Hi, we need a driverless pallet stacker for mid-sized warehouses. They lose a person every shift to carrying pallets between packing, a goods lift and low racking. I expect 300 a year. It has to take 1,500 kg at a 600 mm load centre and raise the forks to 2,500 mm, in under 30 seconds from the floor. The pallets are 1,000 x 1,200 mm, entered along their 1,200 mm length. They are open underneath, with 710 mm between the outer blocks and openings 100 mm high.

The buildings set the rest. Doors and the beams of a mezzanine leave 2,200 mm. Under the mezzanine the forks must still reach 1,150 mm, with no part of the truck going above 2,200. The goods lift is 2,300 mm deep and 1,250 mm wide and carries 2,500 kg, and truck and pallet ride in it together. Floors are dry concrete with dips up to 3 mm and one 3 % ramp. It should travel at about 1 m/s and do 6 hours of mixed work between charges. It charges itself, but must also take a hand charger. When it gets stuck, someone on foot must be able to take over and drive it. It has to pass ISO 3691-4.

We are a steel fabrication shop with a small machine shop. Our largest milling machine takes a piece of about a metre, and I can spend about €40,000 on tooling for the whole truck. Parts and labour should come to €16,000 or less.

The designer's answer:

**What the load and the goods lift decide**

The load is 14.7 kN, 600 mm in front of the fork face. A counterbalanced truck loses at once. With its front axle 150 mm behind the fork face and its own centre of gravity 800 mm behind that axle, it needs 1,500 x 750 / 800 = 1,406 kg just to balance. With the pallet that is 2,906 kg, and the lift carries 2,500.

The pallets are open underneath, so two support legs can run below the forks. The load wheels' rocker axis is 606 mm in front of the fork face, 6 mm beyond the load centre. The pallet then stands almost wholly on the load wheels, and the truck needs no ballast. I estimate it at 750 kg.

**Legs and forks in a 100 mm opening**

The forks must lower to less than 100 mm. Each leg is a solid S355 bar, 100 x 50, from 20 to 70 mm above the floor. The forks are inverted channels that drop over the legs, with their tops at 86. A bought forged fork above the leg would stand too high.

Each leg carries about 8.4 kN at its wheels, 721 mm from the mast's foot: 8,400 x 721 / 41,700 mm3 = 145 MPa. A fork is a folded 5 mm blade with two 15 mm spars inside. It sees about 120 MPa at the end of its heel plates (3.7 kN m on 30,300 mm3). Over the heel plates the forks measure 693 mm, for the 710 between the blocks.

Each leg has two 74 mm wheels in a rocker, which shares the load over a dip: 4.2 kN a wheel against a rating of 6.4.

**A mast that stays short under the beam**

A single-stage mast would stand above 2,500 mm. An ordinary two-stage mast is short enough closed, but its inner section rises by half the forks' travel. With the forks at 1,150 it would reach 1,782 + 532 = 2,314 mm, through the beam.

So a central ram first lifts the carriage inside the closed mast. It strokes 607 mm, and two leaf chains over a sheave double that to 1,214. The forks reach 1,300 before anything else moves. Two side rams then raise the inner mast by 1,225, of which 25 are for sag under load.

The channels are 130 x 40 x 15. The pallet's 11.5 kN m, shared by two, gives 71 MPa. Carriage rollers 365 mm apart each take 14,700 x 727 / 365 / 2 = 14.6 kN from the pallet. The inner mast's rollers, as far apart, take 14,700 x 785 / 365 / 2 = 15.8 kN.

**One oil line, and no hose that flexes**

The cost aim rules out a second valve circuit, so the ram areas set the order. The central piston is 63 mm: 2 x 1,631 kg x 9.81 / 3,117 mm2 = 10.3 MPa. The two 30 mm plungers need 1,778 x 9.81 / 1,414 = 12.3 MPa, so they wait. Empty, the order is the same. Relief is at 16 MPa.

The side rams stand upside down. Their hollow plungers stand in the base beam, and their barrels ride on the inner mast. Oil passes up through one of them and along a steel pipe to the central ram. With the barrels on the chassis, that ram would need a hose over the moving mast. Each plunger buckles at about 45 kN (37,900 mm4 over 1.32 m) and carries 8.7.

At 8.5 L/min the carriage rises at 91 mm/s and the mast at 100, which makes 26 s of pumping.

**One driven wheel, kept on the floor**

A bought drive unit turns a 230 mm wheel. Full load on the ramp takes 441 N of rolling drag (2 %) and 662 N of slope: 1,103 N x 0.115 m = 127 N m, against 160 rated. Two sprung casters steady that end. They take 1.4 kN of an estimated 5.3, and leave 3.9 on the driven wheel. With 2 mm of wear and a 3 mm dip it should keep at least 3.3 kN, which at a grip of 0.5 is 1.65 kN. Slotted 2 mm shims over the casters follow the tyre's wear.

Turning the wheel at standstill takes about 0.7 x 3,900 x 0.075 / 4 = 51 N m. The steering servo gives 220 through its 40:1 gearbox and a 5:1 gear pair.

**Taking over by hand**

A tiller linked to the drive unit would swing up to 90 degrees each way whenever the truck steers itself. Here it turns an encoder instead, and the wheel follows. The truck drives by hand only with the arm between 10 and 70 degrees of pitch. A gas spring lifts the arm when it is let go.

**Battery, leads and eyes**

The battery stores 24 V x 180 Ah = 4.3 kWh, and at 650 W it lasts 6.6 hours. It stands upright beside the power pack, which keeps the body 510 mm deep. Charging strips and a hand socket connect ahead of the main contactor, so a stopped truck still charges.

The carriage's lead crosses to the inner mast in a hanging energy chain and then follows the lift chains over the sheave. Leads to the fork tips run in welded steel tube. A lidar on the mast navigates, two corner scanners guard the front and sides, and a pressure-sensitive edge runs round the bumper.

**What the shop makes**

Frame, mast and forks are laser-cut, folded or sawn steel, MIG welded and powder coated. The slewing ring's recess and the steering motor's pilot fix the gear centres at 162 mm, so both are milled in one set-up after welding. That happens before legs and mast go on, while the box still fits a one-metre machine.

Hood and deck are vacuum-formed ABS. Injection moulds of that size would eat the tooling budget at 300 a year. Only the small tiller head parts are moulded, because they need bosses and sockets inside.

**Building and servicing it**

The order is chassis, load wheels, drive unit and casters, then the sensor head. The inner mast is built up with its rams and carriage and lowered in from above. Forks, panels, power pack and battery follow, then tiller, hood and bumper.

Two screws free the hood. A cover at the front opens a 430 x 145 mm window to the drive wheel. The forks come off once the tip sensors' leads, the two heel screws and the cross shaft are out.

**Check against the brief**

- 1,500 kg at 600 mm: to be tested, with a tilt test for the raised load. The stresses above are for a centred pallet. One 100 mm off centre puts 5.6 kN on each wheel of a leg. Wheels rated for 5.4 would set the limit at about 85 mm. These are rated for 6.4, over a tenth above that 5.6, because the truck's own weight is an estimate. On a floor joint I estimate 275 MPa in that leg, so its weld toes are ground. Their fatigue life has to be worked out before release, and then tested.
- Fork height 2,500 mm: not shown yet, 2,525 unladen and about 2,504 at the load centre under full load. I estimate 10 mm of sag from the mast (11.5 kN m over 2.5 m of its channels), 5 from the legs, 3 from the forks and 3 from chains and tyres, 21 in all. A stroke for exactly 2,500 would leave the loaded forks short by that much. Roller play, 0.6 mm over 365 in each of two stages, can take another 2.6 at the load centre, which leaves about 1. The sag is to be measured, and the side rams' stroke lengthened if the loaded forks stay below 2,500.
- Lift under 30 s: 26 s from pump flow, to be tested together with the stop that weighs each load, for which about 4 s are left.
- Pallets: the forks fit (86 mm high, 693 wide), but with only 8.5 mm to spare on each side, so driverless entry is to be tested. Tall goods stacked flush with the pallet's edge come fully home too, because the cross shaft sits 34 mm behind the fork face and the hanger eyes end at that face. With the shaft 32 mm further forward the eyes would stand 32 mm proud, and the load switches want the pallet within about 15.
- 2,200 mm headroom: met, 1,945 over the lidar with the forks at up to 1,300.
- Goods lift: met in size, 2,088 mm long with a pallet fully home and 1,112 wide. Mass is about 2,250 kg, to be weighed.
- Dips and ramp at 1 m/s: to be tested.
- Six hours: 6.6 calculated, to be tested, but only for a new battery run flat at an estimated 650 W. Six hours take 90 % of its charge, so it falls short once it has lost over a tenth of its capacity. The draw has to be measured and a larger battery chosen to cover ageing.
- Both ways of charging, and driving by hand: provided on the truck. The dock it charges itself at isn't in the model yet and has to be designed.
- ISO 3691-4: missed until the fork side has a scanner and the mast a guard, and then to be assessed. No scanner faces the forks, so travel that way is held to 0.3 m/s with sensors in the tips. They miss anyone beside the tips, so a safety scanner must cover the truck's full width there; its place has to be worked out. The mast has no mesh guard. A fixed one must keep hands out of the chains and channels on the driver's side. The inner mast runs only 4 mm behind the outer channels' faces, so a mesh laid on them would let fingertips reach its bars, and three leads cross there. The guard's stand-off, its mesh and a new way for the leads have to be worked out.
- One-metre milling limit: met, the drive box is 913 mm wide over its scanner brackets.
- €16,000 and €40,000: not costed, so both stay open until parts, labour and tooling are priced, before release. The single oil line, plate-built forks and formed covers serve them.

**Blind forks and an open mast**

The fork-side scanner and the mesh guard aren't in the model that follows yet, and both hold up its release.

design.py (build123d, millimetres) builds the pieces and their assembly, and ends with product, the parts list, where each made piece names the folder of its shop programs. Its other words: bodies: what moves as one, the first standing still; joins: how the copies of a body hold; joints: a tree, each at 0 in the pose drawn; stops: copies that meet at the end of a range; loops: pins that close a linkage; couples: gears, screws, belts and cables; rolls: how it runs on the floor; springs: their two ends; cables: drawn only; order: each copy with the way it comes from, and how far; show: about six seconds of the product at work; along: threaded on before the wire is fixed; in_place: wound, tied or threaded where it sits; carries: the load of its use; yearly: how many are made in a year; spec: the ratings, loads, sizes and flows of such a product; drives: what moves each axis; tools: tool points with their payload. Part 1 of 6:

FILE: design.py
"""Autonomous pallet stacker, 1,500 kg to 2,500 mm. x runs from the hood to the fork tips; x = 0 is the back of the bulkhead."""
import functools
import itertools
import math

from build123d import *


X, Y, Z = Vector(1, 0, 0), Vector(0, 1, 0), Vector(0, 0, 1)
SIDES = (-1, 1)
PITCH = {3: 0.5, 4: 0.7, 5: 0.8, 6: 1, 8: 1.25, 10: 1.5, 12: 1.75, 16: 2}
CLEARANCE = {3: 3.4, 4: 4.5, 5: 5.5, 6: 6.6, 8: 9, 10: 11, 12: 13.5}

# ---- Chassis
HALF, WALL, UNDERSIDE, BODY_TOP = 405, 6, 40, 795
INSIDE = HALF - WALL
FRONT, CORNER_R, SKIRT_END, SKIRT_TOP = -510, 95, -394, 318
CORNER_X, CORNER_Y = FRONT + CORNER_R, HALF - CORNER_R
BULKHEAD_T, FLOOR_T = 8, 12
FLOOR_UNDER = SKIRT_TOP - FLOOR_T
SEAM_X, SEAM_Z, SEAM_GAP = -333, 849, 2
SIDE_EDGE = [(SKIRT_END, SKIRT_TOP), (-372, 470, 500), (-378, 570, 300), (-416, 715, 170), (-386, 806, 110), (SEAM_X, SEAM_Z)]
SIDE_TOP = [(SEAM_X, SEAM_Z), (-157, SEAM_Z, 215), (-101, 816, 12), (-96, BODY_TOP)]
SOCKET_AT, SOCKET_OVAL, SOCKET_SUNK, BLANKING_SCREW = (-307, 464), (34, 64), 4, (-330, 232)  # the cap of the hand charger's socket lies sunk in the oval
SOCKET_SCREWS, SOCKET_FLANGE_T = [(SOCKET_AT[0], SOCKET_AT[1] + s * 48) for s in SIDES], 4
SERVICE_WINDOW = (215, 70, 215)  # half width, bottom and top
WHEEL_COVER = [(250, 55), (250, 160), (305, 160), (305, 235)]
WHEEL_COVER_T, WHEEL_COVER_SCREWS = 2, [(s * y, z) for s in SIDES for y, z in ((235, 85), (285, 215))]
BRIDGE_X, BRIDGE_TOP, BRIDGE_T, BRIDGE_DEEP = (-356, -236), 811, 6, 45
BOSS_D, CLINCH = 16, {5: (6.4, 8.7, 2), 6: (8.7, 11, 4)}  # self-clinching nuts: hole, body, height
LEDGE_X, LEDGE_T, LEDGE_SCREWS = -76, 3, [(s * 345, 768) for s in SIDES]
LOOM_HOLE, LOOM_SLOT, FILLER, FILLER_D, FILLER_TOP = (-38, 178), 22, (-38, 227), 30, 808  # the loom leaves the ledge by its slot; the oil filler stands through it
PINCH_EDGE, MOTOR_CLAMP, MOTOR_CLAMP_SCREW_Z = (240, 25), (-376, -80, 742), 783  # half length and height
HOSE_Y, HOSE_Z, LEAD_Y, LEAD_Z = 152, 95, 108, 90  # ways through the bulkhead
BULKHEAD_WAYS = [(-HOSE_Y, HOSE_Z), (HOSE_Y, HOSE_Z), (LEAD_Y, LEAD_Z)]
FLOOR_WAYS, TANK_WELL = [(-34, 170), (-160, 178), (-290, 345)], (-159, 202)  # hose and cable holes; the corner that the oil tank hangs through

# ---- Legs and load wheels
LEG_Y, LEG_W, LEG_H, LEG_TOP, LEG_END, BEAM_W = 257.5, 100, 50, 70, 758, 90
CHEEK_T, CHEEK_X, CHEEK_BOTTOM = 10, (723, 930), 14
NOSE_X, NOSE_T, NOSE_BOTTOM, NOSE_HALF = 1010, 6, 36, 20
LOAD_WHEEL_D, LOAD_WHEEL_W, SHIM_T = 74, 80, 1
ROCKER_X, ROCKER_ARM, LINK_T, LINK_H = 851, 49, 8, 40  # each pair of load wheels shares its load through a rocker
ROCKER_HALF, ROCKER_WASHER_T = LOAD_WHEEL_W / 2 + SHIM_T + LINK_T, 0.5  # 1 of end play between the welded cheeks
ROCKER_STOP_D, ROCKER_RANGE, ROCKER_BUSH_D = 28, 4.7, 23  # the wheel pins meet the rims of their holes in the cheeks
LOAD_WHEEL_X, AXLE_Z = [ROCKER_X + s * ROCKER_ARM for s in SIDES], LOAD_WHEEL_D / 2
WHEEL_BEARING = (20, 47, 14)  # 6204

# ---- Drive, steering and casters
STEER_X, WHEEL_D, WHEEL_W, STEER_RANGE = -296, 230, 75, 90
RING_OUT, RING_RACE, RING_BORE, RING_H, RING_DROP = 250, 200, 146, 25, 3
RING_PCD, DRIVE_PCD, WHEEL_PCD = 225, 172, 80
RING_RECESS, PILOT_PLAY, SEAT_LEAD_IN = 3, 0.04, 0.5  # the ring's recess and the gearmotor's pilot set the gears' centres, and are machined after welding
RING_TOP = FLOOR_UNDER + RING_RECESS
MODULE, GEAR_TEETH, PINION_TEETH, GEAR_W, PINION_W, BACKLASH = 3, 90, 18, 22, 26, 0.3
GEAR_TOP = RING_TOP - RING_DROP - RING_H
GEAR_BOTTOM = GEAR_TOP - GEAR_W
DRIVE_FLANGE_T, MOTOR_D, MOTOR_TOP, BRAKE_H = 14, 140, 500, 45
PINION_ANGLE, PINION_BORE, KEY_W = 136, 20, 6
PINION_BOTTOM = GEAR_BOTTOM - (PINION_W - GEAR_W) / 2
GEARMOTOR_SQUARE, GEARMOTOR_PILOT, GEARMOTOR_FLANGE = 70, 60, 10
STEER_STOP_R, STEER_STOP_ANGLE, STEER_STOP_D = 155, 103, 25
CASTER_X, CASTER_Y, CASTER_D, CASTER_W, CASTER_TRAIL, CASTER_HOLES = -375, 259, 100, 40, 35, (84, 60)
CASTER_TRAVEL, CASTER_HEAD, CASTER_SEAT, CASTER_PLATE_T = 8, (150, 172), 222, 14  # each way from the ride height; the swivel head; the spring's seat
CASTER_SHIMS, CASTER_SHIM_T = 5, 2  # one is pulled from over each caster for every 2 that the drive tyre's radius wears; the tyre is changed after the last
CASTER_PLATE, CASTER_TOP = [pitch + 26 for pitch in CASTER_HOLES], FLOOR_UNDER - CASTER_SHIMS * CASTER_SHIM_T
CASTER_ROOF = CASTER_TOP - CASTER_PLATE_T

# ---- Mast
MAST_HALF, MAST_TOP, CHANNEL_DEEP, CHANNEL_FLANGE, CHANNEL_T = 285, 1767, 130, 40, 15
STAGE_GAP = 4  # from stage to stage, and from the inner mast to the bulkhead
STAGE_STEP = CHANNEL_FLANGE + STAGE_GAP
INNER_HALF, INNER_BOTTOM = MAST_HALF - STAGE_STEP, LEG_TOP + STAGE_GAP
INNER_CLEAR = INNER_HALF - CHANNEL_FLANGE
CHEEK_Y = INNER_HALF - STAGE_STEP
ROLLER_D, ROLLER_W, ROLLER_BORE = CHANNEL_DEEP - 2 * CHANNEL_T - 0.6, 20, 35
STUB_D, STUB_SHOULDER, STUB_SPIGOT, STUB_BEVEL = 45, 4, 25, 5  # the spigot is fitted in a reamed hole, and its bevel takes the weld
PAD_D, PAD_SPIGOT, PAD_SHIM, PAD_PLAY = 38, 20, 1.5, 0.4  # the shim, 0.1 to 3, is picked for the play once the frames are welded
MAST_ROLLER_Z, CARRIAGE_ROLLER_Z = (126, 491), (1345, 1710)
CROSSBAR_X, CROSSBAR_Z, CROSSBAR_T = (-60, 50), (1450, 1582), 10
MAST_BLOCK_X, MAST_BLOCK = 76, (36, 122, 20)  # on the back of each outer channel, level with the crossbar
TOP_PLATE_T, TOP_PLATE_BACK, TOP_PLATE_HALF = 15, 96, 266
SHELF_T, FOOT_SHELF_TOP, MID_SHELF_TOP, SHELF_HALF, SHELF_BACK = 20, 98, 800, 66, 94
LOW_BAR_T, LOW_BAR_Z, MID_BAR_T, MID_BAR_H = 20, (125, 285), 12, 100

# ---- Rams and chains
FORK_TOP, FORK_LOWEST, FORK_HIGHEST = 1300, 86, 2525  # the highest is unladen, with 25 for the sag under load
FREE_LIFT, MAST_LIFT = FORK_TOP - FORK_LOWEST, FORK_HIGHEST - FORK_TOP
FREE_RAM_X, MAST_RAM_X, MAST_RAM_Y = 68, 60, HOSE_Y
FREE_RAM = dict(plunger=56, tube=75, bore=63, head=75, thread=68, piston=62.8, gland_seal=0, piston_seal=4, foot=(20, 15), plug=63, bevel=5)  # sealed at the piston, so that it lifts first
# The mast rams stand on their hollow plungers, and their barrels ride on the inner mast, held at both ends: only the plunger is a strut (45 kN against 11.3 at relief),
# and the oil reaches the free ram through one of them, with no hose that flexes
MAST_RAM = dict(plunger=30, tube=42, bore=36, head=52, thread=40, piston=35.7, gland_seal=3, foot=(25, 42), plug=14, bevel=0)  # sealed at the gland
STOP_TUBE, PISTON_STUD, OIL_WAY = (34.5, 52, 70), (16, 22), 8  # the mast piston: its waist, the foot of its guide land, its height
CAP_H, CAP_PORT_Z, CAP_PORT_ANGLE, CAP_BEVEL = 64, 45, 45, (2, 3)  # the bevel, deep and long, takes the weld to the barrel
RAM_COLLAR, RAM_COLLAR_PLAY, RAM_COLLAR_SCREW_Y = (56, 6), 0.25, 16
RAM_NOTCH_R, RAM_JAW_T, RAM_JAW_TIP, RAM_JAW_SCREW_X, RAM_JAW_THREAD = FREE_RAM["tube"] / 2 + 0.5, 5, 30, 17, 13  # the anchor shelf's notch, and the jaws that hold the free ram in it
FITTING_L, ELBOW_REACH, ELBOW_TAIL, PIPE_ELBOW_REACH, PORT_ELBOW_REACH, BANJO_RING_T = 31, 42, 30, 30, 16, 4.5
# The free ram's line leaves a mast ram above its burst valve, so it is steel pipe: ISO 8434-1, 10 L
PIPE_D, PIPE_WALL, PIPE_BEND, PIPE_JOG, PIPE_SOCKET, PIPE_THREAD = 10, 1, 30, (190, 20), 7, (16, 1.5, 11)  # the jog: from the foot, and its angle; the thread: size, pitch, length
TIE_Z = (500, 960, 1420)
RAM_BASE_H, RAM_PLUG_H, RAM_PORT_Z, RAM_PORT, PORT_FACE = 44, 12, 25, 14, (20, 3)  # port ISO 9974-1 M14 x 1.5 with its spot face
GLAND_IN, GLAND_OUT, GLAND_PITCH, PISTON_H, NECK_H, NECK_LAP = 25, 39, 1.5, 25, 45, 10
SEAL_GROOVE, O_RING_GROOVE = (8, 15), (3, 1.2)  # from, to; width, depth
WIPER_GROOVE, WIPER_DEPTH, WIPER_MOUTH, WIPER_H = (32, 37), 4, 2.75, 8  # housing ISO 6195-A, whose mouth stands clear of the plunger for the lip
VENT_D, VENT_Z, PISTON_PILOT, PISTON_RING = 5, -GLAND_IN - 6, 3, (15, 1.5)
FREE_PISTON_TOP = FOOT_SHELF_TOP + RAM_BASE_H + RAM_PLUG_H + PISTON_H + FREE_LIFT / 2
FREE_MOUTH, MAST_MOUTH = FREE_PISTON_TOP + GLAND_IN, 165
MAST_PISTON_FOOT = MAST_MOUTH + GLAND_IN + MAST_LIFT
SHEAVE_Z, SHEAVE_D, SHEAVE_W, SHEAVE_BORE, SHEAVE_PIN_D = 1630, 112, 60, 36, 30
CHAIN_R, CHAIN_Y, CHAIN_H, CHAIN_W = 50, 17, 12, 20  # leaf chain LH0844
YOKE_Z, YOKE_T, YOKE_CHEEK_T, YOKE_CHEEK_Y, YOKE_HALF = 1545, 20, 10, 31, 28
YOKE_TOP, KEEPER_T = SHEAVE_Z + SHEAVE_D / 2 + 3, 4  # the keeper holds slack chains in their grooves
GUIDE_D, GUIDE_Y, GUIDE_TOP = 12, 50, 1794
ANCHOR_STUD, ANCHOR_HEAD, ANCHOR_STAND, CHAIN_LUG_TOP = 96, 35, 50, 1420  # the carriage's anchors take up 39, over 3 % of a chain
# The height encoder sits behind the bulkhead; its wire comes through, and a pulley on the base beam turns it up to the carriage
DRAW_WIRE, WIRE_Z, WIRE_OUTLET, WIRE_PULLEY_R, ENCODER_DRUM, ENCODER_BODY, WIRE_FLANGE_T = (122, -108), 90, 10, 15, (80, 52), (58, 54), 4  # drum and body: across, and along y
ENCODER_X, ENCODER_Z, PULLEY_TOP = -BULKHEAD_T - ENCODER_DRUM[0] / 2, WIRE_Z + ENCODER_DRUM[0] / 2 - 10, WIRE_Z + 2 * WIRE_PULLEY_R + 6
ENCODER_SCREWS, PULLEY_SCREWS = [(DRAW_WIRE[1], ENCODER_Z + s * 65) for s in SIDES], [(DRAW_WIRE[1] + s * 20, 55) for s in SIDES]
GUSSET_Y, GUSSET_T, LEAD_X, LOOM_Y, LOOM_CLIP_Z = 55, 10, 21, 266, (970, 1310)
# The carriage's lead crosses to the inner mast in an energy chain that hangs from a trough on the chassis to the low bar; its loop rises half the mast's lift
LOOP_Y, LOOP_R, LOOP_Z, LOOP_D, LOOP_END, LOOP_END_SCREWS = 94, 38, 120, 12, (14, 14, 42, 3), (22, 35)  # the ends: width, body, length, tongue
LOOP_X = [STAGE_GAP + LOW_BAR_T + LOOP_D / 2 + k * 2 * LOOP_R for k in (0, 1)]
LOOP_TOPS = LOW_BAR_Z[1] - LOOP_END[2], LOOP_Z + MAST_LIFT / 2 + 15
TROUGH_Y, TROUGH_Z, TROUGH_T, TROUGH_LEAD_Y, TROUGH_CLIP_Z, CARRIAGE_LEAD_D = (78, 142), (25, 800), 4, 128, (200, 460, 720), 5.5

# ---- Carriage and forks
CARRIAGE_HALF, CARRIAGE_TOP, CARRIAGE_X, CARRIAGE_T = 360, 1688, (138, 150, 160), 12
TOP_BAR_H, BOTTOM_BAR_H, CARRIAGE_CHEEK_FRONT = 64, 76, 36
FORK_FACE, FORK_LENGTH, FORK_W, FORK_H, FORK_T, FORK_BEND = 245, 1150, 170, 60, 5, 10
FORK_TIP, FORK_WALL_TOP = FORK_FACE + FORK_LENGTH, FORK_TOP - FORK_T - FORK_BEND
FORK_TAPER, FORK_RISE, TIP_HALF, TIP_H = 1215, 1150, 26, 32
FORK_WINDOWS = [(972, 155, 80), (1300, 60, 40)]
HANGER_T, HEEL_END, HEEL_BOTTOM, HEEL_T, SPAR_END = 15, 345, 1235, 20, 1130
HEEL_PLATE_T = 4  # 693 over the forks, for the 710 between a 1000 x 1200 pallet's outer blocks
SPLICE_LAP, SPLICE_H = 55, 30  # the splices carry the side walls across to the tip
SHAFT_X, SHAFT_Z, SHAFT_D, SHAFT_HALF, COLLAR_D, COLLAR_W = 211, 1651, 28, 412, 34, 18  # far enough back for the hangers' eyes to end at the fork face
HEEL_SCREW_Z = FORK_TOP + BOTTOM_BAR_H / 2
TIP_SENSOR_X, PALLET_CAMERA_SCREW_Y = (1352, 1372), 52
FORK_FLAT = FORK_W / 2 - FORK_BEND - FORK_T
FORK_SLANT = math.degrees(math.atan2(TIP_HALF - FORK_FLAT, FORK_TIP - FORK_TAPER))
# The leads of the tip sensors and of the bumper's edge run in welded steel tube, and get their plugs once they are drawn in
CONDUIT_D, CONDUIT_WALL, CONDUIT_BEND, CONDUIT_Y, CONDUIT_TAIL, CROSS_CONDUIT_Y = 8, 1, 24, FORK_FLAT - 1, 134, (82, 172)
LOAD_SWITCH_Y, LOAD_SWITCH, LOAD_SWITCH_SCREW, LOAD_SWITCH_EAR_T = 100, (26, 20, 24), 16, 3  # two switches look at the pallet's top board from the fork heels
LOAD_SWITCH_Z = FORK_TOP + LOAD_SWITCH[2] / 2
LOAD_SWITCH_SCREWS = [(s * LOAD_SWITCH_Y + k * LOAD_SWITCH_SCREW, LOAD_SWITCH_Z) for s in SIDES for k in SIDES]

# ---- Hood and deck
COVER_WALL, HOOD_DRAFT, DECK_DRAFT, EDGE_R, HOOD_FLUSH_X = 3, 3, 3, 22, -375
HOOD_LINE = [(-511, 295), (-508, 400), (-502, 490), (-500, 580), (-506, 670), (-506, 740), (-490, 797), (-455, 842), (-402, 865), (-340, 873), (-270, 878)]
HOOD_PANEL, PANEL_X, PANEL_DEPTH, PANEL_FLARE, PANEL_R = [(-218, 460, 50), (218, 460, 50), (284, 814, 50), (-284, 814, 50)], -502, 3.5, 2.8, 16
DECK_TOP = 874
DECK_LINE = [(-350, DECK_TOP), (-150, DECK_TOP, 240), (-78, 832, 30), (-67, 775)]
DECK_SCREWS, HOOD_SCREWS = [(-270, s * 345) for s in SIDES], [(-318, s * 150) for s in SIDES]
HOOD_FOOT_Y, HOOD_BLOCK_W, HOOD_TOE, CATCH_T = 190, 20, (-472, -454, 14), 10  # the toes slide under catches on the drive plate: from, to, height
DECK_SWITCHES = {"stop": (-240, -282), "small stop": (-240, 262), "key": (-236, 188), "start": (-232, 130)}
DECK_TRAYS, TRAY_X, TRAY_FLOOR, TRAY_FLARE = [(-312, -205), (98, 312)], (-282, -208), 866, 2
SWITCH_HOLE, TILLER_NOTCH = 22.4, 76  # IEC 60947-5-1, 22 mm
DECK_POSTS = [(-256, DECK_SWITCHES[name][1] + s * 24) for name in ("stop", "small stop") for s in SIDES]  # they take the blow on a stop button

# ---- Bumper, corner scanners, charging block
BUMPER_Z, BUMPER_END, STRAP_W, STRAP_T, STRAP_SCREW_Z, STRAP_X, STRAP_Y = 58, -88, 30, 5, 126, -337, 270
INNER_RAIL = dict(d=25, x=CORNER_X, r=CORNER_R + STRAP_T + 12.5)
OUTER_RAIL = dict(d=40, x=-397, r=203)
LEAD_WAY, SMALL_WAY, WAY, LOOM_WAY = 10, 16, 24, 32  # holes for grommets; an M8 plug passes the first and an M12 plug the others
RAIL_WALL, TIE_W, TIE_T = 2, 24, 12
TIES = {"front": ((-608, 88), (-525, 168)), "front corner": ((-590, 392), (-523, 326)), "side corner": ((-482, 503), (-408, 420)),
        "side": ((-292, 521), (-208, 420)), "end": ((-100, 521), (-100, 420))}
STUB_SIDE, STUB_T, STUB_LENGTH, STUB_TOP, STUB_SCREWS = 40, 12, 92, 278, [(16, s * 9) for s in SIDES]
SCANNER_SIDE, SCANNER_H, SCANNER_BODY, SCANNER_U, SCANNER_WAY_Z = 80, 95, 58, 56, 245  # it hangs under its stub, and only its window stands out of the visor
SCANNER_TOP, SCANNER_SCREWS = STUB_TOP - STUB_T, [(SCANNER_U + s * 22, 0) for s in SIDES]
VISOR_T, VISOR_HALF, VISOR_U, VISOR_BOTTOM = 3, 45, (30, 100), SCANNER_TOP - SCANNER_BODY
CHARGE_X, CHARGE_Z, CHARGE_BLOCK, STRIP, STRIP_PITCH, STRIP_SUNK = -300, 299, (170, 94, 18), (158, 28, 5), 42, 3
STRIP_SCREW_X, CHARGE_SCREW_X, STRIP_SLEEVE = 25, 65, 10
SIDE_SENSOR, SIDE_SENSOR_SCREW = (-65, 485), 15
EDGE_WAY, EDGE_CONDUIT_Y, EDGE_CONDUIT_HOLE = -126, (410.5, 532.5), 8.2  # the edge's lead crosses both rails in a conduit

# ---- Sensor head and screen
POST_HALF, POST_T, POST_DEEP, POST_Z, POST_WAY_Z = 70, 4, 24, (1470, 1806), 1774
POST_X = CROSSBAR_X[0] + CROSSBAR_T
POST_SCREWS = [(s * 40, z) for s in SIDES for z in (1495, 1557)]
ARM_HALF, HEAD_T, ARM_FRONT = 45, 3, -200
LIDAR_X, LIDAR_D, LIDAR_Z, LIDAR_PCD, LIDAR_WAY = -184, 80, (1860, 1893, 1945), 60, -108
PEDESTAL_HALF, LIDAR_PLATE_T = 54, 4
PEDESTAL_SCREWS = [(LIDAR_X + a * 44, b * 34) for a in SIDES for b in SIDES]
CAMERA_X, CAMERA_Z, CAMERA_TILT, CAMERA_SCREW = -243, 1808, 10, 22
SCREEN_Y, SCREEN_Z, SCREEN_BOX, SCREEN_T = 172, 1584, (314, 208, 42), 1.5
SCREEN_SCREWS, SCREEN_WAY = [(y, z) for y in (105, 230) for z in (1505, 1562)], (140, 1530)

# ---- Tiller; its outlines are drawn from the pitch pin
PIVOT_Z, PIVOT_D, TILLER_PITCH, TILLER_TURN = 966, 12, 80, 90
TILLER_BEARING, HOUSING_D, HOUSING_H, HOUSING_PCD = (25, 47, 15), 72, 47, 60  # 32005, back to back and set by the lock nut
HOUSING_TOP = BRIDGE_TOP + HOUSING_H
TILLER_COLLAR, TILLER_POST_D, TILLER_POST_TOP, TILLER_BORE, TILLER_FOOT = (70, 868, 880), 60, 918, 14, 770
ENCODER_COLLAR, BUTTON_DEEP = 9, 9
TILLER_SHOULDER, TONGUE_HALF, TONGUE_R, STOP_H = 30, 10, 34, 8  # the shaft's tongue meets the housing's sector
CAM_R, CAM_ANGLES, CAM_SWITCH, CAM_SWITCH_SCREW, CAM_SWITCH_SUNK = 39, (10, 70), (30, 14, 12), 11, 4  # the truck drives by hand only between these angles of pitch
TILLER_HALF, TILLER_T, TILLER_WEB, TILLER_WEB_T, TILLER_LEAN = 30, 3, 58, 5, 6.4
TILLER_CHEEK_Y, TILLER_CHEEK_T = 14, 10
GAS_LOW, GAS_HIGH, GAS_PIN_D, GAS_PIN_HOLE = (-25, -15), (12, 159), 8, 7.98
HEAD_X, HEAD_TOP, HEAD_BACK, HEAD_WALL, HEAD_EDGE, MOULD_DRAFT = -24, 428, 73, 3, 12, 3  # the shells part at HEAD_X; their outlines are (y, z)
HEAD_CORE, HEAD_WING = [(42, 180, 20), (53, 234, 80), (41, HEAD_TOP, 18)], [(158, 245, 22), (158, 286, 22)]
WING_ENDS, CORE_CROWNS = (190, 383, 60), {-1: [(450, 37), (160, 23)], 1: [(450, HEAD_BACK), (160, HEAD_BACK)]}
WING_CROWNS = {-1: [(175, 19), (-175, 19)], 1: [(175, 14), (0, 66, 400), (-175, 14)]}
GRIP_D, GRIP_LINE = 30, [(30, 380), (220, 364, 44), (190, 268, 70), (120, 254)]
BELLY_TRAVEL, BELLY_OUTLINE, BELLY_CROWN, BELLY_SOCKET = 4, (-60, 47, -38, 38, 14), [(60, 26), (-10, 32, 90), (-70, 9)], 19
THROTTLE, THROTTLE_RANGE, THUMB_Y, THUMB_W, THUMB_ANGLE, SMALL_WALL = (7, 409), 25, 44, 26, 70, 2.5
THUMB_WING = [(-9, -20, 20), (18, -43, 7), (33, -32, 7)]
SHELL_SCREWS, SHELL_PILOTS = [(s * y, z) for y, z in ((24, 384), (105, 275), (203, 309)) for s in SIDES], (31, 16, 12)
HEAD_SCREWS, HEAD_BUTTONS = [(s * 14, z) for z in (202, 275) for s in SIDES], [(s * 15, z) for s in SIDES for z in (320, 352)]

# ---- Under the hood
BATTERY, BATTERY_SCREWS = ((-182, -12), (-385, 145), (SKIRT_TOP, 738)), [(-170, 542), (-94, 542)]
PACK_X, PACK_Y, PACK_Z, PACK_SCREWS = -82, 315, 550, [(305, 550), (360, 550)]
MANIFOLD, MANIFOLD_OUTLETS, MANIFOLD_BOSS = ((125, 195), (232, 282), 50), (245, 268), 14
MANIFOLD_SCREWS = [(y, 257) for y in (135, 186)]
PANEL_FACE, PANEL_T, PANEL_Y, PANEL_TOP = -204, 4, (125, 385), 760
BOSS_L = PANEL_FACE - BRIDGE_X[1]  # the same bosses carry the panels' ears and the charging socket
SOCKET_BACK = BOSS_L + SOCKET_FLANGE_T - INSIDE
PANEL_FEET, PANEL_WAY, PANEL_EARS, PANEL_EAR_W = [(-228, y) for y in (160, 350)], (245, 440), [(y, 785) for y in (160, 365)], 24
DUCT_Y, DUCT_Z, DUCT_H, DUCT_DEEP, PUMP_WAY_Y = (-385, 295), 600, 60, 45, 340
DUCT_SCREWS = [(y, DUCT_Z) for y in (-360, -150, 150, 275)]
DEVICES = {  # y, z, width, height, depth
    "Traction drive": (-255, 495, 190, 140, 65), "Steering drive": (-310, 377, 110, 90, 40), "Main contactor": (-320, 724, 70, 70, 70), "Main fuse": (-186, 726, 85, 64, 35),
    "Fuse block": (-255, 660, 200, 50, 35), "Charge relay": (-175, 390, 45, 45, 45), "Precharge unit": (-181, 348, 70, 30, 30), "Computer": (255, 696, 190, 120, 55),
    "Safety controller": (186, 515, 88, 100, 60), "Converter": (315, 375, 95, 60, 30), "Network switch": (180, 380, 70, 70, 28)}
EAR, EAR_T = 16, 3
BOARD_AT, BOARD, BOARD_HOLES, STANDOFF_H = (317, 515), (130, 100, 1.6), [(u, s * v) for u, v in ((-60, 45), (0, 22), (60, 45)) for s in SIDES], 12
BOARD_CORNER, HORN = 3, (-455, -120)
BOARD_PLUGS = {name: (u, v) for v, row in ((38, ("supply", "bus", "tiller", "sensors")), (-38, ("pump", "valve", "horn", "charge"))) for u, name in zip((-39, -13, 13, 39), row)}


# ---------------------------------------------------------------- Sketches and features
def at_x(x):
    return Plane.YZ.offset(x)


def at_y(y):
    return Plane.XZ.offset(-y)


def at_z(z):
    return Plane.XY.offset(z)


def polar(r, angle, centre=(0, 0)):
    return centre[0] + r * math.cos(math.radians(angle)), centre[1] + r * math.sin(math.radians(angle))


def bolt_circle(d, count, start=0, centre=(0, 0)):
    return [polar(d / 2, start + k * 360 / count, centre) for k in range(count)]


def edges_of(corners, closed=True):
    """Lines and tangent arcs through corners (u, v) or (u, v, radius)."""
    points, runs, edges = [Vector(c[0], c[1]) for c in corners], [], []
    for k, (p, c) in enumerate(zip(points, corners)):
        if len(c) > 2 and c[2]:
            a, b = (points[k - 1] - p).normalized(), (points[(k + 1) % len(points)] - p).normalized()
            half = math.acos(a.dot(b)) / 2
            runs.append((p + a * (c[2] / math.tan(half)), p + (a + b).normalized() * (c[2] / math.sin(half) - c[2]), p + b * (c[2] / math.tan(half))))
        else:
            runs.append((p,))
    for k, run in enumerate(runs):
        ahead = runs[(k + 1) % len(runs)][0]
        if len(run) == 3:
            edges.append(Edge.make_three_point_arc(*run))
        if (closed or k < len(runs) - 1) and (ahead - run[-1]).length > 1e-6:
            edges.append(Edge.make_line(run[-1], ahead))
    return edges


def sketch(plane, corners):
    face = Face(Wire(edges_of(corners)))
    return plane * (face if face.normal_at().Z > 0 else -face)


def rect(u0, u1, v0, v1, r=0):
    return [(u0, v0, r), (u1, v0, r), (u1, v1, r), (u0, v1, r)]


def centred(u, v, w, h, r=0):
    return rect(u - w / 2, u + w / 2, v - h / 2, v + h / 2, r)


def both_ways(corners):
    """A half outline, and its mirror image about u = 0."""
    return [*corners, *((-u, *rest) for u, *rest in reversed(corners))]


def shifted(corners, by, closed=True):
    """The line moved to its left."""
    points, out = [Vector(c[0], c[1]) for c in corners], []
    ways = [(b - a).normalized() for a, b in zip(points, points[1:] + points[:closed])]
    for k, c in enumerate(corners):
        a, b = (ways[k - 1], ways[k]) if closed else (ways[max(k - 1, 0)], ways[min(k, len(ways) - 1)])
        move = Vector(-a.Y - b.Y, a.X + b.X) * (by / (1 + a.dot(b)))
        out.append((c[0] + move.X, c[1] + move.Y, c[2] - by * math.copysign(1, a.cross(b).Z) if len(c) > 2 and c[2] else 0))
    return out


def folded(line, t):
    """The section of a sheet that lies to the left of the line."""
    return [*line, *reversed(shifted(line, t, False))]


def along_x(corners, x0, x1, mode=Mode.ADD):
    extrude(sketch(at_x(x0), corners), x1 - x0, mode=mode)


def along_y(corners, y0, y1, mode=Mode.ADD):
    extrude(sketch(at_y(y1), corners), y1 - y0, mode=mode)


def along_z(corners, z0, z1, mode=Mode.ADD):
    extrude(sketch(at_z(z0), corners), z1 - z0, mode=mode)


def facing(spot, way):
    return Plane(spot, z_dir=way).location


def rounds(d, spots, way, length, mode=Mode.ADD):
    with Locations(*(facing(s, way) for s in spots)):
        Cylinder(d / 2, length, align=(Align.CENTER, Align.CENTER, Align.MIN), mode=mode)


def holes(d, spots, way, depth):
    rounds(d, spots, way, depth, Mode.SUBTRACT)


def turn(profile, mode=Mode.ADD, place=Location()):
    """Revolves corners (radius, z) about the z axis of place."""
    revolve(place * sketch(Plane.XZ, profile), Axis(place), mode=mode)


def blind_holes(d, spots, way, depth):
    for spot in spots:
        turn([(0, 0), (d / 2, 0), (d / 2, depth), (0, depth + 0.3 * d)], Mode.SUBTRACT, facing(spot, way))


def tapped_blind(d, spots, way, depth, pitch=None):
    pitch = pitch or PITCH[d]
    blind_holes(d - pitch, spots, way, depth + 3 * pitch)
    holes(d, spots, way, depth)


def countersunk(d, spots, way, depth):
    """Takes the head of an ISO 10642 screw."""
    rim, bore = 1.12 * d, CLEARANCE[d] / 2
    for spot in spots:
        turn([(0, 0), (rim, 0), (bore, rim - bore), (bore, depth), (0, depth)], Mode.SUBTRACT, facing(spot, way))


def on_x(x, spots):
    return [(x, y, z) for y, z in spots]


def on_y(y, spots):
    return [(x, y, z) for x, z in spots]


def on_z(z, spots):
    return [(x, y, z) for x, y in spots]


def sleeve(bore, outside, z0, z1, chamfer=0.0):
    """The section of a ring, with its corners broken."""
    a, b, c = bore / 2, outside / 2, chamfer
    if not c:
        return rect(a, b, z0, z1)
    inside = [(a + c, z1), (a, z1 - c), (a, z0 + c), (a + c, z0)] if bore else [(0, z1), (0, z0)]
    return [(b - c, z0), (b, z0 + c), (b, z1 - c), (b - c, z1), *inside]


def make_ring(bore, outside, z0, z1, chamfer=0.0):
    with BuildPart() as p:
        turn(sleeve(bore, outside, z0, z1, chamfer))
    return p.part


def make_tube(d, wall, line):
    """Bent along corners in the plane z = 0."""
    path = Wire(edges_of(line, False))
    with BuildPart() as p:
        with BuildSketch(Plane(path @ 0, z_dir=path % 0)):
            Circle(d / 2)
            Circle(d / 2 - wall, mode=Mode.SUBTRACT)
        sweep(path=path)
    return p.part


PINION_AT = polar(MODULE * (GEAR_TEETH + PINION_TEETH) / 2, PINION_ANGLE, (STEER_X, 0))
GEARMOTOR_HOLES = [(a * GEARMOTOR_SQUARE / 2, b * GEARMOTOR_SQUARE / 2) for a in SIDES for b in SIDES]
GEARMOTOR_SCREWS = [polar(v, PINION_ANGLE + 90, polar(u, PINION_ANGLE, PINION_AT)) for u, v in GEARMOTOR_HOLES]
RING_SCREWS = bolt_circle(RING_PCD, 8, 22.5, (STEER_X, 0))
CASTER_SCREWS = [(a * CASTER_HOLES[0] / 2, b * CASTER_HOLES[1] / 2) for a in SIDES for b in SIDES]
CASTER_FIXINGS = [(CASTER_X + x, s * CASTER_Y + y) for s in SIDES for x, y in CASTER_SCREWS]
PANEL_FIXINGS, PANEL_BOSSES = [(x, s * y) for s in SIDES for x, y in PANEL_FEET], [(s * y, z) for s in SIDES for y, z in PANEL_EARS]
HOUSING_SCREWS = bolt_circle(HOUSING_PCD, 4, 45)
RAM_COLLAR_SCREWS = [(STAGE_GAP + LOW_BAR_T / 2, s * MAST_RAM_Y + k * RAM_COLLAR_SCREW_Y) for s in SIDES for k in SIDES]
RAM_JAW_SCREWS = [(FREE_RAM_X + k * RAM_JAW_SCREW_X, s * GUIDE_Y) for s in SIDES for k in SIDES]
LOOP_SCREWS = [[(LOOP_Y, top + z) for z in LOOP_END_SCREWS] for top in LOOP_TOPS]
CORNERS = [Location((*polar(CORNER_R, 180 - s * 45, (CORNER_X, s * CORNER_Y)), 0), 180 - s * 45) for s in SIDES]


# ---------------------------------------------------------------- Chassis, welded
def make_side_plate(side):
    """side -1 carries the charging block, the charging socket and the battery's screws."""
    face, inward = side * HALF, -side * Y
    with BuildPart() as p:
        along_y([(0, UNDERSIDE), (SKIRT_END, UNDERSIDE), *SIDE_EDGE, *SIDE_TOP[1:], (0, BODY_TOP)], *sorted((face, side * INSIDE)))
        holes(6, on_y(face, [(STRAP_X, STRAP_SCREW_Z)]), inward, WALL)
        holes(10, on_y(face, [SIDE_SENSOR]), inward, WALL)
        holes(CLEARANCE[4], on_y(face, [(SIDE_SENSOR[0] + s * SIDE_SENSOR_SCREW, SIDE_SENSOR[1]) for s in SIDES]), inward, WALL)
        if side < 0:
            along_y(centred(*SOCKET_AT, *SOCKET_OVAL, SOCKET_OVAL[0] / 2), -HALF, HALF, Mode.SUBTRACT)
            along_y(centred(CHARGE_X, CHARGE_Z, 84, 74, 6), -HALF, HALF, Mode.SUBTRACT)  # window for the terminals
            holes(5, on_y(face, [(CHARGE_X + s * CHARGE_SCREW_X, CHARGE_Z) for s in SIDES]), inward, WALL)
            holes(CLEARANCE[8], on_y(face, BATTERY_SCREWS), inward, WALL)
            holes(6, on_y(face, [BLANKING_SCREW]), inward, WALL)
        else:
            holes(SMALL_WAY, on_y(face, [(EDGE_WAY, BUMPER_Z)]), inward, WALL)  # safety edge lead
    return p.part


def make_skirt():
    half, bottom, top = SERVICE_WINDOW
    with BuildPart() as p:
        along_z(folded([(SKIRT_END, HALF), (FRONT, HALF, CORNER_R), (FRONT, -HALF, CORNER_R), (SKIRT_END, -HALF)], WALL), UNDERSIDE, SKIRT_TOP)
        along_x(rect(-half, half, bottom, top, 20), FRONT, FRONT + WALL, Mode.SUBTRACT)
        holes(5, on_x(FRONT, WHEEL_COVER_SCREWS), X, WALL)
        holes(6, on_x(FRONT, [(s * STRAP_Y, STRAP_SCREW_Z) for s in SIDES]), X, WALL)
        for corner in CORNERS:  # scanner leads
            holes(SMALL_WAY, [(corner * Pos(0, 0, SCANNER_WAY_Z)).position], -corner.x_axis.direction, 2 * WALL)
    return p.part


def make_bulkhead():
    with BuildPart() as p:
        along_x(rect(-INSIDE, INSIDE, UNDERSIDE, BODY_TOP), -BULKHEAD_T, 0)
        holes(LOOM_WAY, on_x(0, BULKHEAD_WAYS), -X, BULKHEAD_T)
        holes(CLEARANCE[10], on_x(0, PACK_SCREWS), -X, BULKHEAD_T)
        holes(CLEARANCE[6], on_x(0, LEDGE_SCREWS), -X, BULKHEAD_T)
        holes(6, on_x(0, MANIFOLD_SCREWS + ENCODER_SCREWS), -X, BULKHEAD_T)
        holes(SMALL_WAY, [(0, DRAW_WIRE[1], WIRE_Z)], -X, BULKHEAD_T)
    return p.part


def seat_line(d, deep):
    """A bore with its lead-in."""
    return [(0, 0), (d / 2 + SEAT_LEAD_IN, 0), (d / 2, SEAT_LEAD_IN), (d / 2, deep), (0, deep)]


def make_drive_plate(milled=True):
    front, r = FRONT + WALL, CORNER_R - WALL
    notch = [(CHARGE_X - 50, -INSIDE), (CHARGE_X - 50, -348, 8), (CHARGE_X + 50, -348, 8), (CHARGE_X + 50, -INSIDE)]
    well = [(-BULKHEAD_T, TANK_WELL[1]), (*TANK_WELL, 24), (TANK_WELL[0], INSIDE)]
    with BuildPart() as p:
        along_z([*well, (front, INSIDE, r), (front, -INSIDE, r), *notch, (-BULKHEAD_T, -INSIDE)], FLOOR_UNDER, SKIRT_TOP)
        for d, spots in ((RING_BORE + 10, [(STEER_X, 0)]), (GEARMOTOR_PILOT - 2, [PINION_AT]), (LOOM_WAY, FLOOR_WAYS), (CLEARANCE[8], RING_SCREWS), (6, GEARMOTOR_SCREWS),
                         (CLEARANCE[10], CASTER_FIXINGS), (8, PANEL_FIXINGS), (6, [HORN])):
            holes(d, on_z(SKIRT_TOP, spots), -Z, FLOOR_T)
        if milled:
            turn(seat_line(RING_OUT + 2 * PILOT_PLAY, RING_RECESS), Mode.SUBTRACT, Pos(STEER_X, 0, FLOOR_UNDER))
            turn(seat_line(GEARMOTOR_PILOT + PILOT_PLAY, FLOOR_T), Mode.SUBTRACT, facing((*PINION_AT, SKIRT_TOP), -Z))
    return p.part


def make_hood_catch():
    x0, x1, high = HOOD_TOE
    lip = SKIRT_TOP + high + 0.3
    with BuildPart() as p:
        along_y([(x1 + 2, SKIRT_TOP), (x1 + 22, SKIRT_TOP), (x1 + 22, lip + 14, 8), (x0 + 2, lip + 14, 2), (x0 + 2, lip + 2), (x0 + 8, lip), (x1 + 2, lip, 1)], -CATCH_T / 2, CATCH_T / 2)
    return p.part


def make_bridge():
    (x0, x1), low = BRIDGE_X, BRIDGE_TOP - BRIDGE_DEEP
    with BuildPart() as p:
        along_y(folded([(x1, low), (x1, BRIDGE_TOP, 2 * BRIDGE_T), (x0, BRIDGE_TOP, 2 * BRIDGE_T), (x0, low)], BRIDGE_T), -INSIDE, INSIDE)
        holes(42, [(STEER_X, 0, BRIDGE_TOP)], -Z, BRIDGE_T)
        holes(CLEARANCE[5], [(STEER_X + x, y, BRIDGE_TOP) for x, y in HOUSING_SCREWS], -Z, BRIDGE_T)
        holes(6, on_z(BRIDGE_TOP, DECK_SCREWS + HOOD_SCREWS), -Z, BRIDGE_T)
        holes(6, [(x0, MOTOR_CLAMP[1], MOTOR_CLAMP_SCREW_Z)], X, BRIDGE_T)
    return p.part


def make_deck_post():
    return make_ring(0, BOSS_D, BRIDGE_TOP, TRAY_FLOOR - COVER_WALL)


def make_panel_boss():
    with BuildPart() as p:
        turn(sleeve(0, BOSS_D, 0, BOSS_L))
        tapped_blind(6, [(0, 0, BOSS_L)], -Z, 14)
    return p.part


def make_steering_stop():
    return make_ring(0, STEER_STOP_D, GEAR_BOTTOM - DRIVE_FLANGE_T, FLOOR_UNDER)


def make_scanner_stub():
    with BuildPart() as p:
        along_x(rect(-STUB_SIDE / 2, STUB_SIDE / 2, SCANNER_TOP, STUB_TOP), 0, STUB_LENGTH)
        holes(5, on_z(STUB_TOP, STUB_SCREWS), -Z, STUB_T)
        holes(CLEARANCE[5], on_z(STUB_TOP, SCANNER_SCREWS), -Z, STUB_T)
    return p.part


def make_caster_shim():  # it pulls out toward +x once the caster's screws are slack
    (length, width), slot = CASTER_PLATE, CLEARANCE[10]
    with BuildPart() as p:
        along_z(centred(0, 0, length, width, 4), 0, CASTER_SHIM_T)
        for s in SIDES:
            y = s * CASTER_HOLES[1] / 2
            along_z(rect(-length, (CASTER_HOLES[0] + slot) / 2, y - slot / 2, y + slot / 2, slot / 2), 0, CASTER_SHIM_T, Mode.SUBTRACT)
    return p.part


def make_leg():
    with BuildPart() as p:
        along_x(rect(-LEG_W / 2, LEG_W / 2, LEG_TOP - LEG_H, LEG_TOP), 0, LEG_END)
    return p.part


def set_screw_z(ram):
    return -ram["foot"][1] / 2 - 1


def make_base_beam():
    half = LEG_Y - LEG_W / 2
    with BuildPart() as p:
        along_y(rect(0, BEAM_W, LEG_TOP - LEG_H, LEG_TOP), -half, half)
        holes(MAST_RAM["foot"][0], [(MAST_RAM_X, s * MAST_RAM_Y, LEG_TOP) for s in SIDES], -Z, LEG_H)
        holes(8, [(BEAM_W, s * MAST_RAM_Y, LEG_TOP + set_screw_z(MAST_RAM)) for s in SIDES], -X, BEAM_W - MAST_RAM_X)
        tapped_blind(6, on_x(BEAM_W, PULLEY_SCREWS), -X, 14)
    return p.part


def make_loop_trough():
    (y0, y1), (z0, z1), web, r = TROUGH_Y, TROUGH_Z, LOOP_X[1] + LOOP_D / 2, 2 * TROUGH_T
    with BuildPart() as p:
        along_z(folded([(BEAM_W, y0), (web + TROUGH_T, y0, r), (web + TROUGH_T, y1, r), (BEAM_W, y1)], TROUGH_T), z0, z1)
        along_y([(BEAM_W, LEG_TOP), (BEAM_W + 4, LEG_TOP + 20), (BEAM_W + 4, z1), (BEAM_W, z1)], y0, y1, Mode.SUBTRACT)
        holes(4, on_x(web, LOOP_SCREWS[1]), X, TROUGH_T)
    return p.part


def make_wheel_cheek():
    x0, x1 = CHEEK_X
    with BuildPart() as p:
        along_y([(x0, CHEEK_BOTTOM, 4), (x1 - 14, CHEEK_BOTTOM, 15), (x1, NOSE_BOTTOM), (x1, LEG_TOP), (x0, LEG_TOP, 4)], -CHEEK_T / 2, CHEEK_T / 2)
        holes(ROCKER_BUSH_D, [(ROCKER_X, -CHEEK_T / 2, AXLE_Z)], Y, CHEEK_T)
        holes(ROCKER_STOP_D, [(x, -CHEEK_T / 2, AXLE_Z) for x in LOAD_WHEEL_X], Y, CHEEK_T)
    return p.part


def make_rocker_link():
    pins = (-ROCKER_ARM, 0, ROCKER_ARM)
    with BuildPart() as p:
        along_y(centred(0, 0, 2 * ROCKER_ARM + LINK_H, LINK_H, LINK_H / 2 - 4), -LINK_T / 2, LINK_T / 2)
        holes(WHEEL_BEARING[0], [(x, -LINK_T / 2, 0) for x in pins], Y, LINK_T)
        holes(4, [(x, 0, LINK_H / 2) for x in pins], -Z, LINK_H / 2)
    return p.part


def make_leg_nose():
    root, r = (CHEEK_X[1], LEG_W / 2 + CHEEK_T - NOSE_T), 8
    with BuildPart() as p:
        along_z(folded([root, (NOSE_X - NOSE_T, NOSE_HALF - 4, r), (NOSE_X - NOSE_T, 4 - NOSE_HALF, r), (root[0], -root[1])], NOSE_T), NOSE_BOTTOM, LEG_TOP)
    return p.part


def make_wheel_pin():
    half = LEG_W / 2 + CHEEK_T
    return make_ring(0, WHEEL_BEARING[0] - 0.02, -half, half, 1)


def make_wheel_spacer():
    half = LOAD_WHEEL_W / 2 - WHEEL_BEARING[2]
    return make_ring(WHEEL_BEARING[0] + 0.5, 27, -half, half, 0.3)


def channel(back, front):
    """A mast section with its back at y = back, open to the middle of the truck."""
    s, x0, x1 = math.copysign(1, back), front, front + CHANNEL_DEEP
    tip, web = back - s * CHANNEL_FLANGE, back - s * CHANNEL_T
    return [(x0, tip), (x0, back), (x1, back), (x1, tip), (x1 - CHANNEL_T, tip), (x1 - CHANNEL_T, web), (x0 + CHANNEL_T, web), (x0 + CHANNEL_T, tip)]


def make_outer_channel():
    with BuildPart() as p:
        along_z(channel(MAST_HALF, -CHANNEL_DEEP / 2), LEG_TOP, MAST_TOP)
    return p.part


def make_mast_crossbar():
    (x0, x1), half, r = CROSSBAR_X, MAST_HALF + CROSSBAR_T, 12 + CROSSBAR_T
    with BuildPart() as p:
        along_z(folded([(x1, half), (x0, half, r), (x0, -half, r), (x1, -half)], CROSSBAR_T), *CROSSBAR_Z)
        for d, spots in ((8, POST_SCREWS), (CLEARANCE[5], SCREEN_SCREWS), (24, [SCREEN_WAY])):
            holes(d, on_x(x0, spots), X, CROSSBAR_T)
    return p.part


def make_mast_block():
    width, high, t = MAST_BLOCK
    with BuildPart() as p:
        along_y(centred(MAST_BLOCK_X, sum(CROSSBAR_Z) / 2, width, high, width / 2), -t / 2, t / 2)
    return p.part


def make_wheel_cover():
    with BuildPart() as p:
        along_x(both_ways([(y, z, 6) for y, z in WHEEL_COVER]), FRONT - WHEEL_COVER_T, FRONT)
        holes(CLEARANCE[5], on_x(FRONT, WHEEL_COVER_SCREWS), -X, WHEEL_COVER_T)
    return p.part

def make_ledge():
    with BuildPart() as p:
        along_y(folded([(-BULKHEAD_T, BODY_TOP - 40), (-BULKHEAD_T, BODY_TOP, 2 * LEDGE_T), (LEDGE_X, BODY_TOP)], LEDGE_T), 1 - INSIDE, INSIDE - 1)
        holes(CLINCH[6][0], on_x(-BULKHEAD_T, LEDGE_SCREWS), -X, LEDGE_T)
        holes(LOOM_WAY, [(*LOOM_HOLE, BODY_TOP)], -Z, LEDGE_T)
        along_z(rect(LEDGE_X, LOOM_HOLE[0], LOOM_HOLE[1] - LOOM_SLOT / 2, LOOM_HOLE[1] + LOOM_SLOT / 2), BODY_TOP - LEDGE_T, BODY_TOP, Mode.SUBTRACT)
        holes(FILLER_D + 4, [(*FILLER, BODY_TOP)], -Z, LEDGE_T)
    return p.part


# ---------------------------------------------------------------- Inner mast, welded
def make_inner_channel(side):
    with BuildPart() as p:
        along_z(channel(side * INNER_HALF, STAGE_GAP), INNER_BOTTOM, MAST_TOP)
        holes(STUB_SPIGOT, [(CHANNEL_DEEP / 2, side * INNER_HALF, z) for z in MAST_ROLLER_Z], -side * Y, CHANNEL_T)
    return p.part


def make_top_plate():
    top = MAST_TOP + TOP_PLATE_T
    with BuildPart() as p:
        along_z(rect(STAGE_GAP, TOP_PLATE_BACK, -TOP_PLATE_HALF, TOP_PLATE_HALF, 3), MAST_TOP, top)
        countersunk(10, [(MAST_RAM_X, s * MAST_RAM_Y, top) for s in SIDES], -Z, TOP_PLATE_T)
        holes(GUIDE_D + 0.5, [(FREE_RAM_X, s * GUIDE_Y, top) for s in SIDES], -Z, TOP_PLATE_T)
    return p.part


def make_low_bar():
    (z0, z1), foot = LOW_BAR_Z, FOOT_SHELF_TOP - SHELF_T
    with BuildPart() as p:
        along_x(both_ways([(SHELF_HALF + 8, foot), (SHELF_HALF + 20, z0, 10), (INNER_CLEAR, z0), (INNER_CLEAR, z1)]), STAGE_GAP, STAGE_GAP + LOW_BAR_T)
        tapped_blind(8, on_z(z1, RAM_COLLAR_SCREWS), -Z, 18)
        tapped_blind(4, on_x(STAGE_GAP + LOW_BAR_T, LOOP_SCREWS[0]), -X, 8)
    return p.part


def make_ram_collar():  # a hook: two of them, one turned over on the other, close round a barrel from its sides
    half, t, r = RAM_COLLAR[0] / 2, RAM_COLLAR[1], MAST_RAM["tube"] / 2 + RAM_COLLAR_PLAY
    with BuildPart() as p:
        along_z([(STAGE_GAP, -half, 3), (MAST_RAM_X + half, -half, half), (MAST_RAM_X + half, half / 2, 3), (MAST_RAM_X + r, half / 2, 3),
                 (MAST_RAM_X + r, -r, r), (MAST_RAM_X - r, -r, r), (MAST_RAM_X - r, half, 3), (STAGE_GAP, half, 3)], -t / 2, t / 2)
        holes(CLEARANCE[8], [(STAGE_GAP + LOW_BAR_T / 2, s * RAM_COLLAR_SCREW_Y, -t / 2) for s in SIDES], Z, t)
    return p.part


def make_foot_shelf():
    with BuildPart() as p:
        along_z(rect(STAGE_GAP + LOW_BAR_T, SHELF_BACK, -SHELF_HALF, SHELF_HALF), FOOT_SHELF_TOP - SHELF_T, FOOT_SHELF_TOP)
        holes(FREE_RAM["foot"][0], [(FREE_RAM_X, 0, FOOT_SHELF_TOP)], -Z, SHELF_T)
        holes(8, [(SHELF_BACK, 0, FOOT_SHELF_TOP + set_screw_z(FREE_RAM))], -X, SHELF_BACK - FREE_RAM_X)
    return p.part


def make_shelf_gusset():
    x0 = STAGE_GAP + LOW_BAR_T
    with BuildPart() as p:
        along_y([(x0, FOOT_SHELF_TOP), (SHELF_BACK, FOOT_SHELF_TOP), (SHELF_BACK, FOOT_SHELF_TOP + 55), (x0 + 12, LOW_BAR_Z[1] - 20), (x0, LOW_BAR_Z[1] - 20)], -GUSSET_T / 2, GUSSET_T / 2)
        holes(28, [(FREE_RAM_X, -GUSSET_T / 2, FOOT_SHELF_TOP + RAM_PORT_Z)], Y, GUSSET_T)
    return p.part


def make_middle_bar():
    top = MID_SHELF_TOP - SHELF_T
    with BuildPart() as p:
        along_x(rect(-INNER_CLEAR, INNER_CLEAR, top - MID_BAR_H, top), STAGE_GAP, STAGE_GAP + MID_BAR_T)
    return p.part


def make_anchor_shelf():
    r = RAM_NOTCH_R
    with BuildPart() as p:
        along_z(rect(STAGE_GAP, SHELF_BACK, -SHELF_HALF, SHELF_HALF, 4), MID_SHELF_TOP - SHELF_T, MID_SHELF_TOP)
        along_z(rect(FREE_RAM_X - r, FREE_RAM_X + 3 * r, -r, r, r), MID_SHELF_TOP - SHELF_T, MID_SHELF_TOP, Mode.SUBTRACT)
        holes(12, [(FREE_RAM_X - CHAIN_R, s * CHAIN_Y, MID_SHELF_TOP) for s in SIDES], -Z, SHELF_T)
        holes(CLEARANCE[8], [(FREE_RAM_X, s * GUIDE_Y, MID_SHELF_TOP) for s in SIDES], -Z, SHELF_T)
        holes(LEAD_WAY, [(LEAD_X, 0, MID_SHELF_TOP)], -Z, SHELF_T)
        tapped_blind(6, on_z(MID_SHELF_TOP, RAM_JAW_SCREWS), -Z, RAM_JAW_THREAD)
    return p.part


def make_ram_jaw():  # two of them close round the top of the free ram's barrel from its sides, past its centre, and leave the chain lug its way
    half = SHELF_BACK - FREE_RAM_X
    with BuildPart() as p:
        along_z(rect(-half, half, RAM_JAW_TIP, SHELF_HALF, 1), 0, RAM_JAW_T)
        holes(2 * RAM_NOTCH_R, [(0, 0, 0)], Z, RAM_JAW_T)
        holes(GUIDE_D + 1.5, [(0, GUIDE_Y, 0)], Z, RAM_JAW_T)
        holes(CLEARANCE[6], [(s * RAM_JAW_SCREW_X, GUIDE_Y, 0) for s in SIDES], Z, RAM_JAW_T)
    return p.part


STUB_END, STUB_SEAT = STUB_SHOULDER + ROLLER_W - 0.2, ROLLER_BORE / 2 + 0.008  # bearing seat m5
STUB_OUTSIDE = [(STUB_SPIGOT / 2 - STUB_BEVEL, -CARRIAGE_T), (STUB_SPIGOT / 2 - 0.01, STUB_BEVEL - CARRIAGE_T), (STUB_SPIGOT / 2 - 0.01, 0), (STUB_D / 2, 0), (STUB_D / 2, STUB_SHOULDER),
                (STUB_SEAT, STUB_SHOULDER), (STUB_SEAT, STUB_END - 0.8), (STUB_SEAT - 0.8, STUB_END)]
STUB_INSIDE = [(PAD_SPIGOT / 2 + 0.5, STUB_END), (PAD_SPIGOT / 2, STUB_END - 0.5), (PAD_SPIGOT / 2, STUB_END - 12)]
PAD_BACK, PAD_FACE = STUB_END + PAD_SHIM, STAGE_STEP - CHANNEL_T - PAD_PLAY
PAD_OUTSIDE = [(PAD_SPIGOT / 2 - 0.5, STUB_END - 10), (PAD_SPIGOT / 2 + 0.04, STUB_END - 9), (PAD_SPIGOT / 2 + 0.04, PAD_BACK),
               (PAD_D / 2, PAD_BACK), (PAD_D / 2, PAD_FACE - 1), (PAD_D / 2 - 1, PAD_FACE)]


def make_turned(outside, inside=()):
    """outside runs up the z axis, inside down again; an end that no bore reaches is solid."""
    foot, top = outside[0][1], outside[-1][1]
    hollow = [*inside] if inside and inside[-1][1] == foot else [*inside, (0, inside[-1][1] if inside else top), (0, foot)]
    with BuildPart() as p:
        turn([*outside, *hollow])
    return p.part


def make_roller_stub():
    return make_turned(STUB_OUTSIDE, STUB_INSIDE)


def make_thrust_pad():
    return make_turned(PAD_OUTSIDE)


# ---------------------------------------------------------------- Rams, single-acting
def base_outside(ram):
    foot, low, body, plug, top = ram["foot"][0] / 2 - 0.03, -ram["foot"][1], ram["tube"] / 2, ram["plug"] / 2 - 0.2, RAM_BASE_H + RAM_PLUG_H
    shoulder = [(body, RAM_BASE_H - ram["bevel"]), (body - ram["bevel"], RAM_BASE_H)] if ram["bevel"] else [(body, RAM_BASE_H)]  # the bevel takes the weld to the barrel
    return [(foot - 1, low), (foot, low + 1), (foot, 0), (body, 0), *shoulder, (plug, RAM_BASE_H), (plug, top - 1), (plug - 1, top)]


def oil_port(r, z, top):
    """A port on the +x side, and its way up the axis."""
    holes(PORT_FACE[0], [(r, 0, z)], -X, PORT_FACE[1])
    tapped_blind(RAM_PORT, [(r - PORT_FACE[1], 0, z)], -X, 13, 1.5)
    blind_holes(OIL_WAY, [(0, 0, top)], -Z, top - z + 4)
    blind_holes(6, [(r, 0, z)], -X, r)


def make_ram_base(ram):
    with BuildPart() as p:
        add(make_turned(base_outside(ram)))
        oil_port(ram["tube"] / 2, RAM_PORT_Z, RAM_BASE_H + RAM_PLUG_H)
    return p.part


CAP_R, CAP_PLUG, CAP_TOP = MAST_RAM["tube"] / 2, MAST_RAM["bore"] / 2 - 0.2, CAP_H + RAM_PLUG_H
CAP_OUTSIDE = [(CAP_R - 1, 0), (CAP_R, 1), (CAP_R, CAP_H - CAP_BEVEL[1]), (CAP_R - CAP_BEVEL[0], CAP_H), (CAP_PLUG, CAP_H), (CAP_PLUG, CAP_TOP - 1), (CAP_PLUG - 1, CAP_TOP)]


def make_barrel_cap():
    with BuildPart() as p:
        add(make_turned(CAP_OUTSIDE))
        oil_port(CAP_R, CAP_PORT_Z, CAP_TOP)
        tapped_blind(10, [(0, 0, 0)], Z, 22)
    return p.part


def mouth(ram):
    """Down from z = 0: the gland's seat, its thread, the run-out and the lead-in to the bore."""
    seat, major, minor = ram["thread"] / 2 + 0.5, ram["thread"] / 2, ram["thread"] / 2 - 0.8
    return [(seat + 0.4, 0), (seat, -0.6), (seat, -4), (major, -4), (major, -GLAND_IN - 2), (minor, -GLAND_IN - 2), (minor, -GLAND_IN - 6), (ram["bore"] / 2, -GLAND_IN - 10)]


FREE_BARREL_L = FREE_MOUTH - FOOT_SHELF_TOP - RAM_BASE_H
MAST_BARREL_L = MAST_TOP - CAP_H - MAST_MOUTH - NECK_H
NECK_SOCKET = [(MAST_RAM["bore"] / 2, -NECK_H), (MAST_RAM["tube"] / 2 + 0.15, -NECK_H), (MAST_RAM["tube"] / 2 + 0.15, -NECK_H - NECK_LAP)]


def make_free_barrel():
    r = FREE_RAM["tube"] / 2
    with BuildPart() as p:
        add(make_turned([(r, -FREE_BARREL_L), (r, 0)], [*mouth(FREE_RAM), (FREE_RAM["bore"] / 2, -FREE_BARREL_L)]))
        holes(VENT_D, [(-r, 0, VENT_Z)], X, 8)
    return p.part


def make_mast_barrel():
    return make_ring(MAST_RAM["bore"], MAST_RAM["tube"], 0, MAST_BARREL_L)


def make_barrel_neck():
    r = MAST_RAM["head"] / 2
    return make_turned([(r, -NECK_H - NECK_LAP), (r, 0)], [*mouth(MAST_RAM), *NECK_SOCKET])
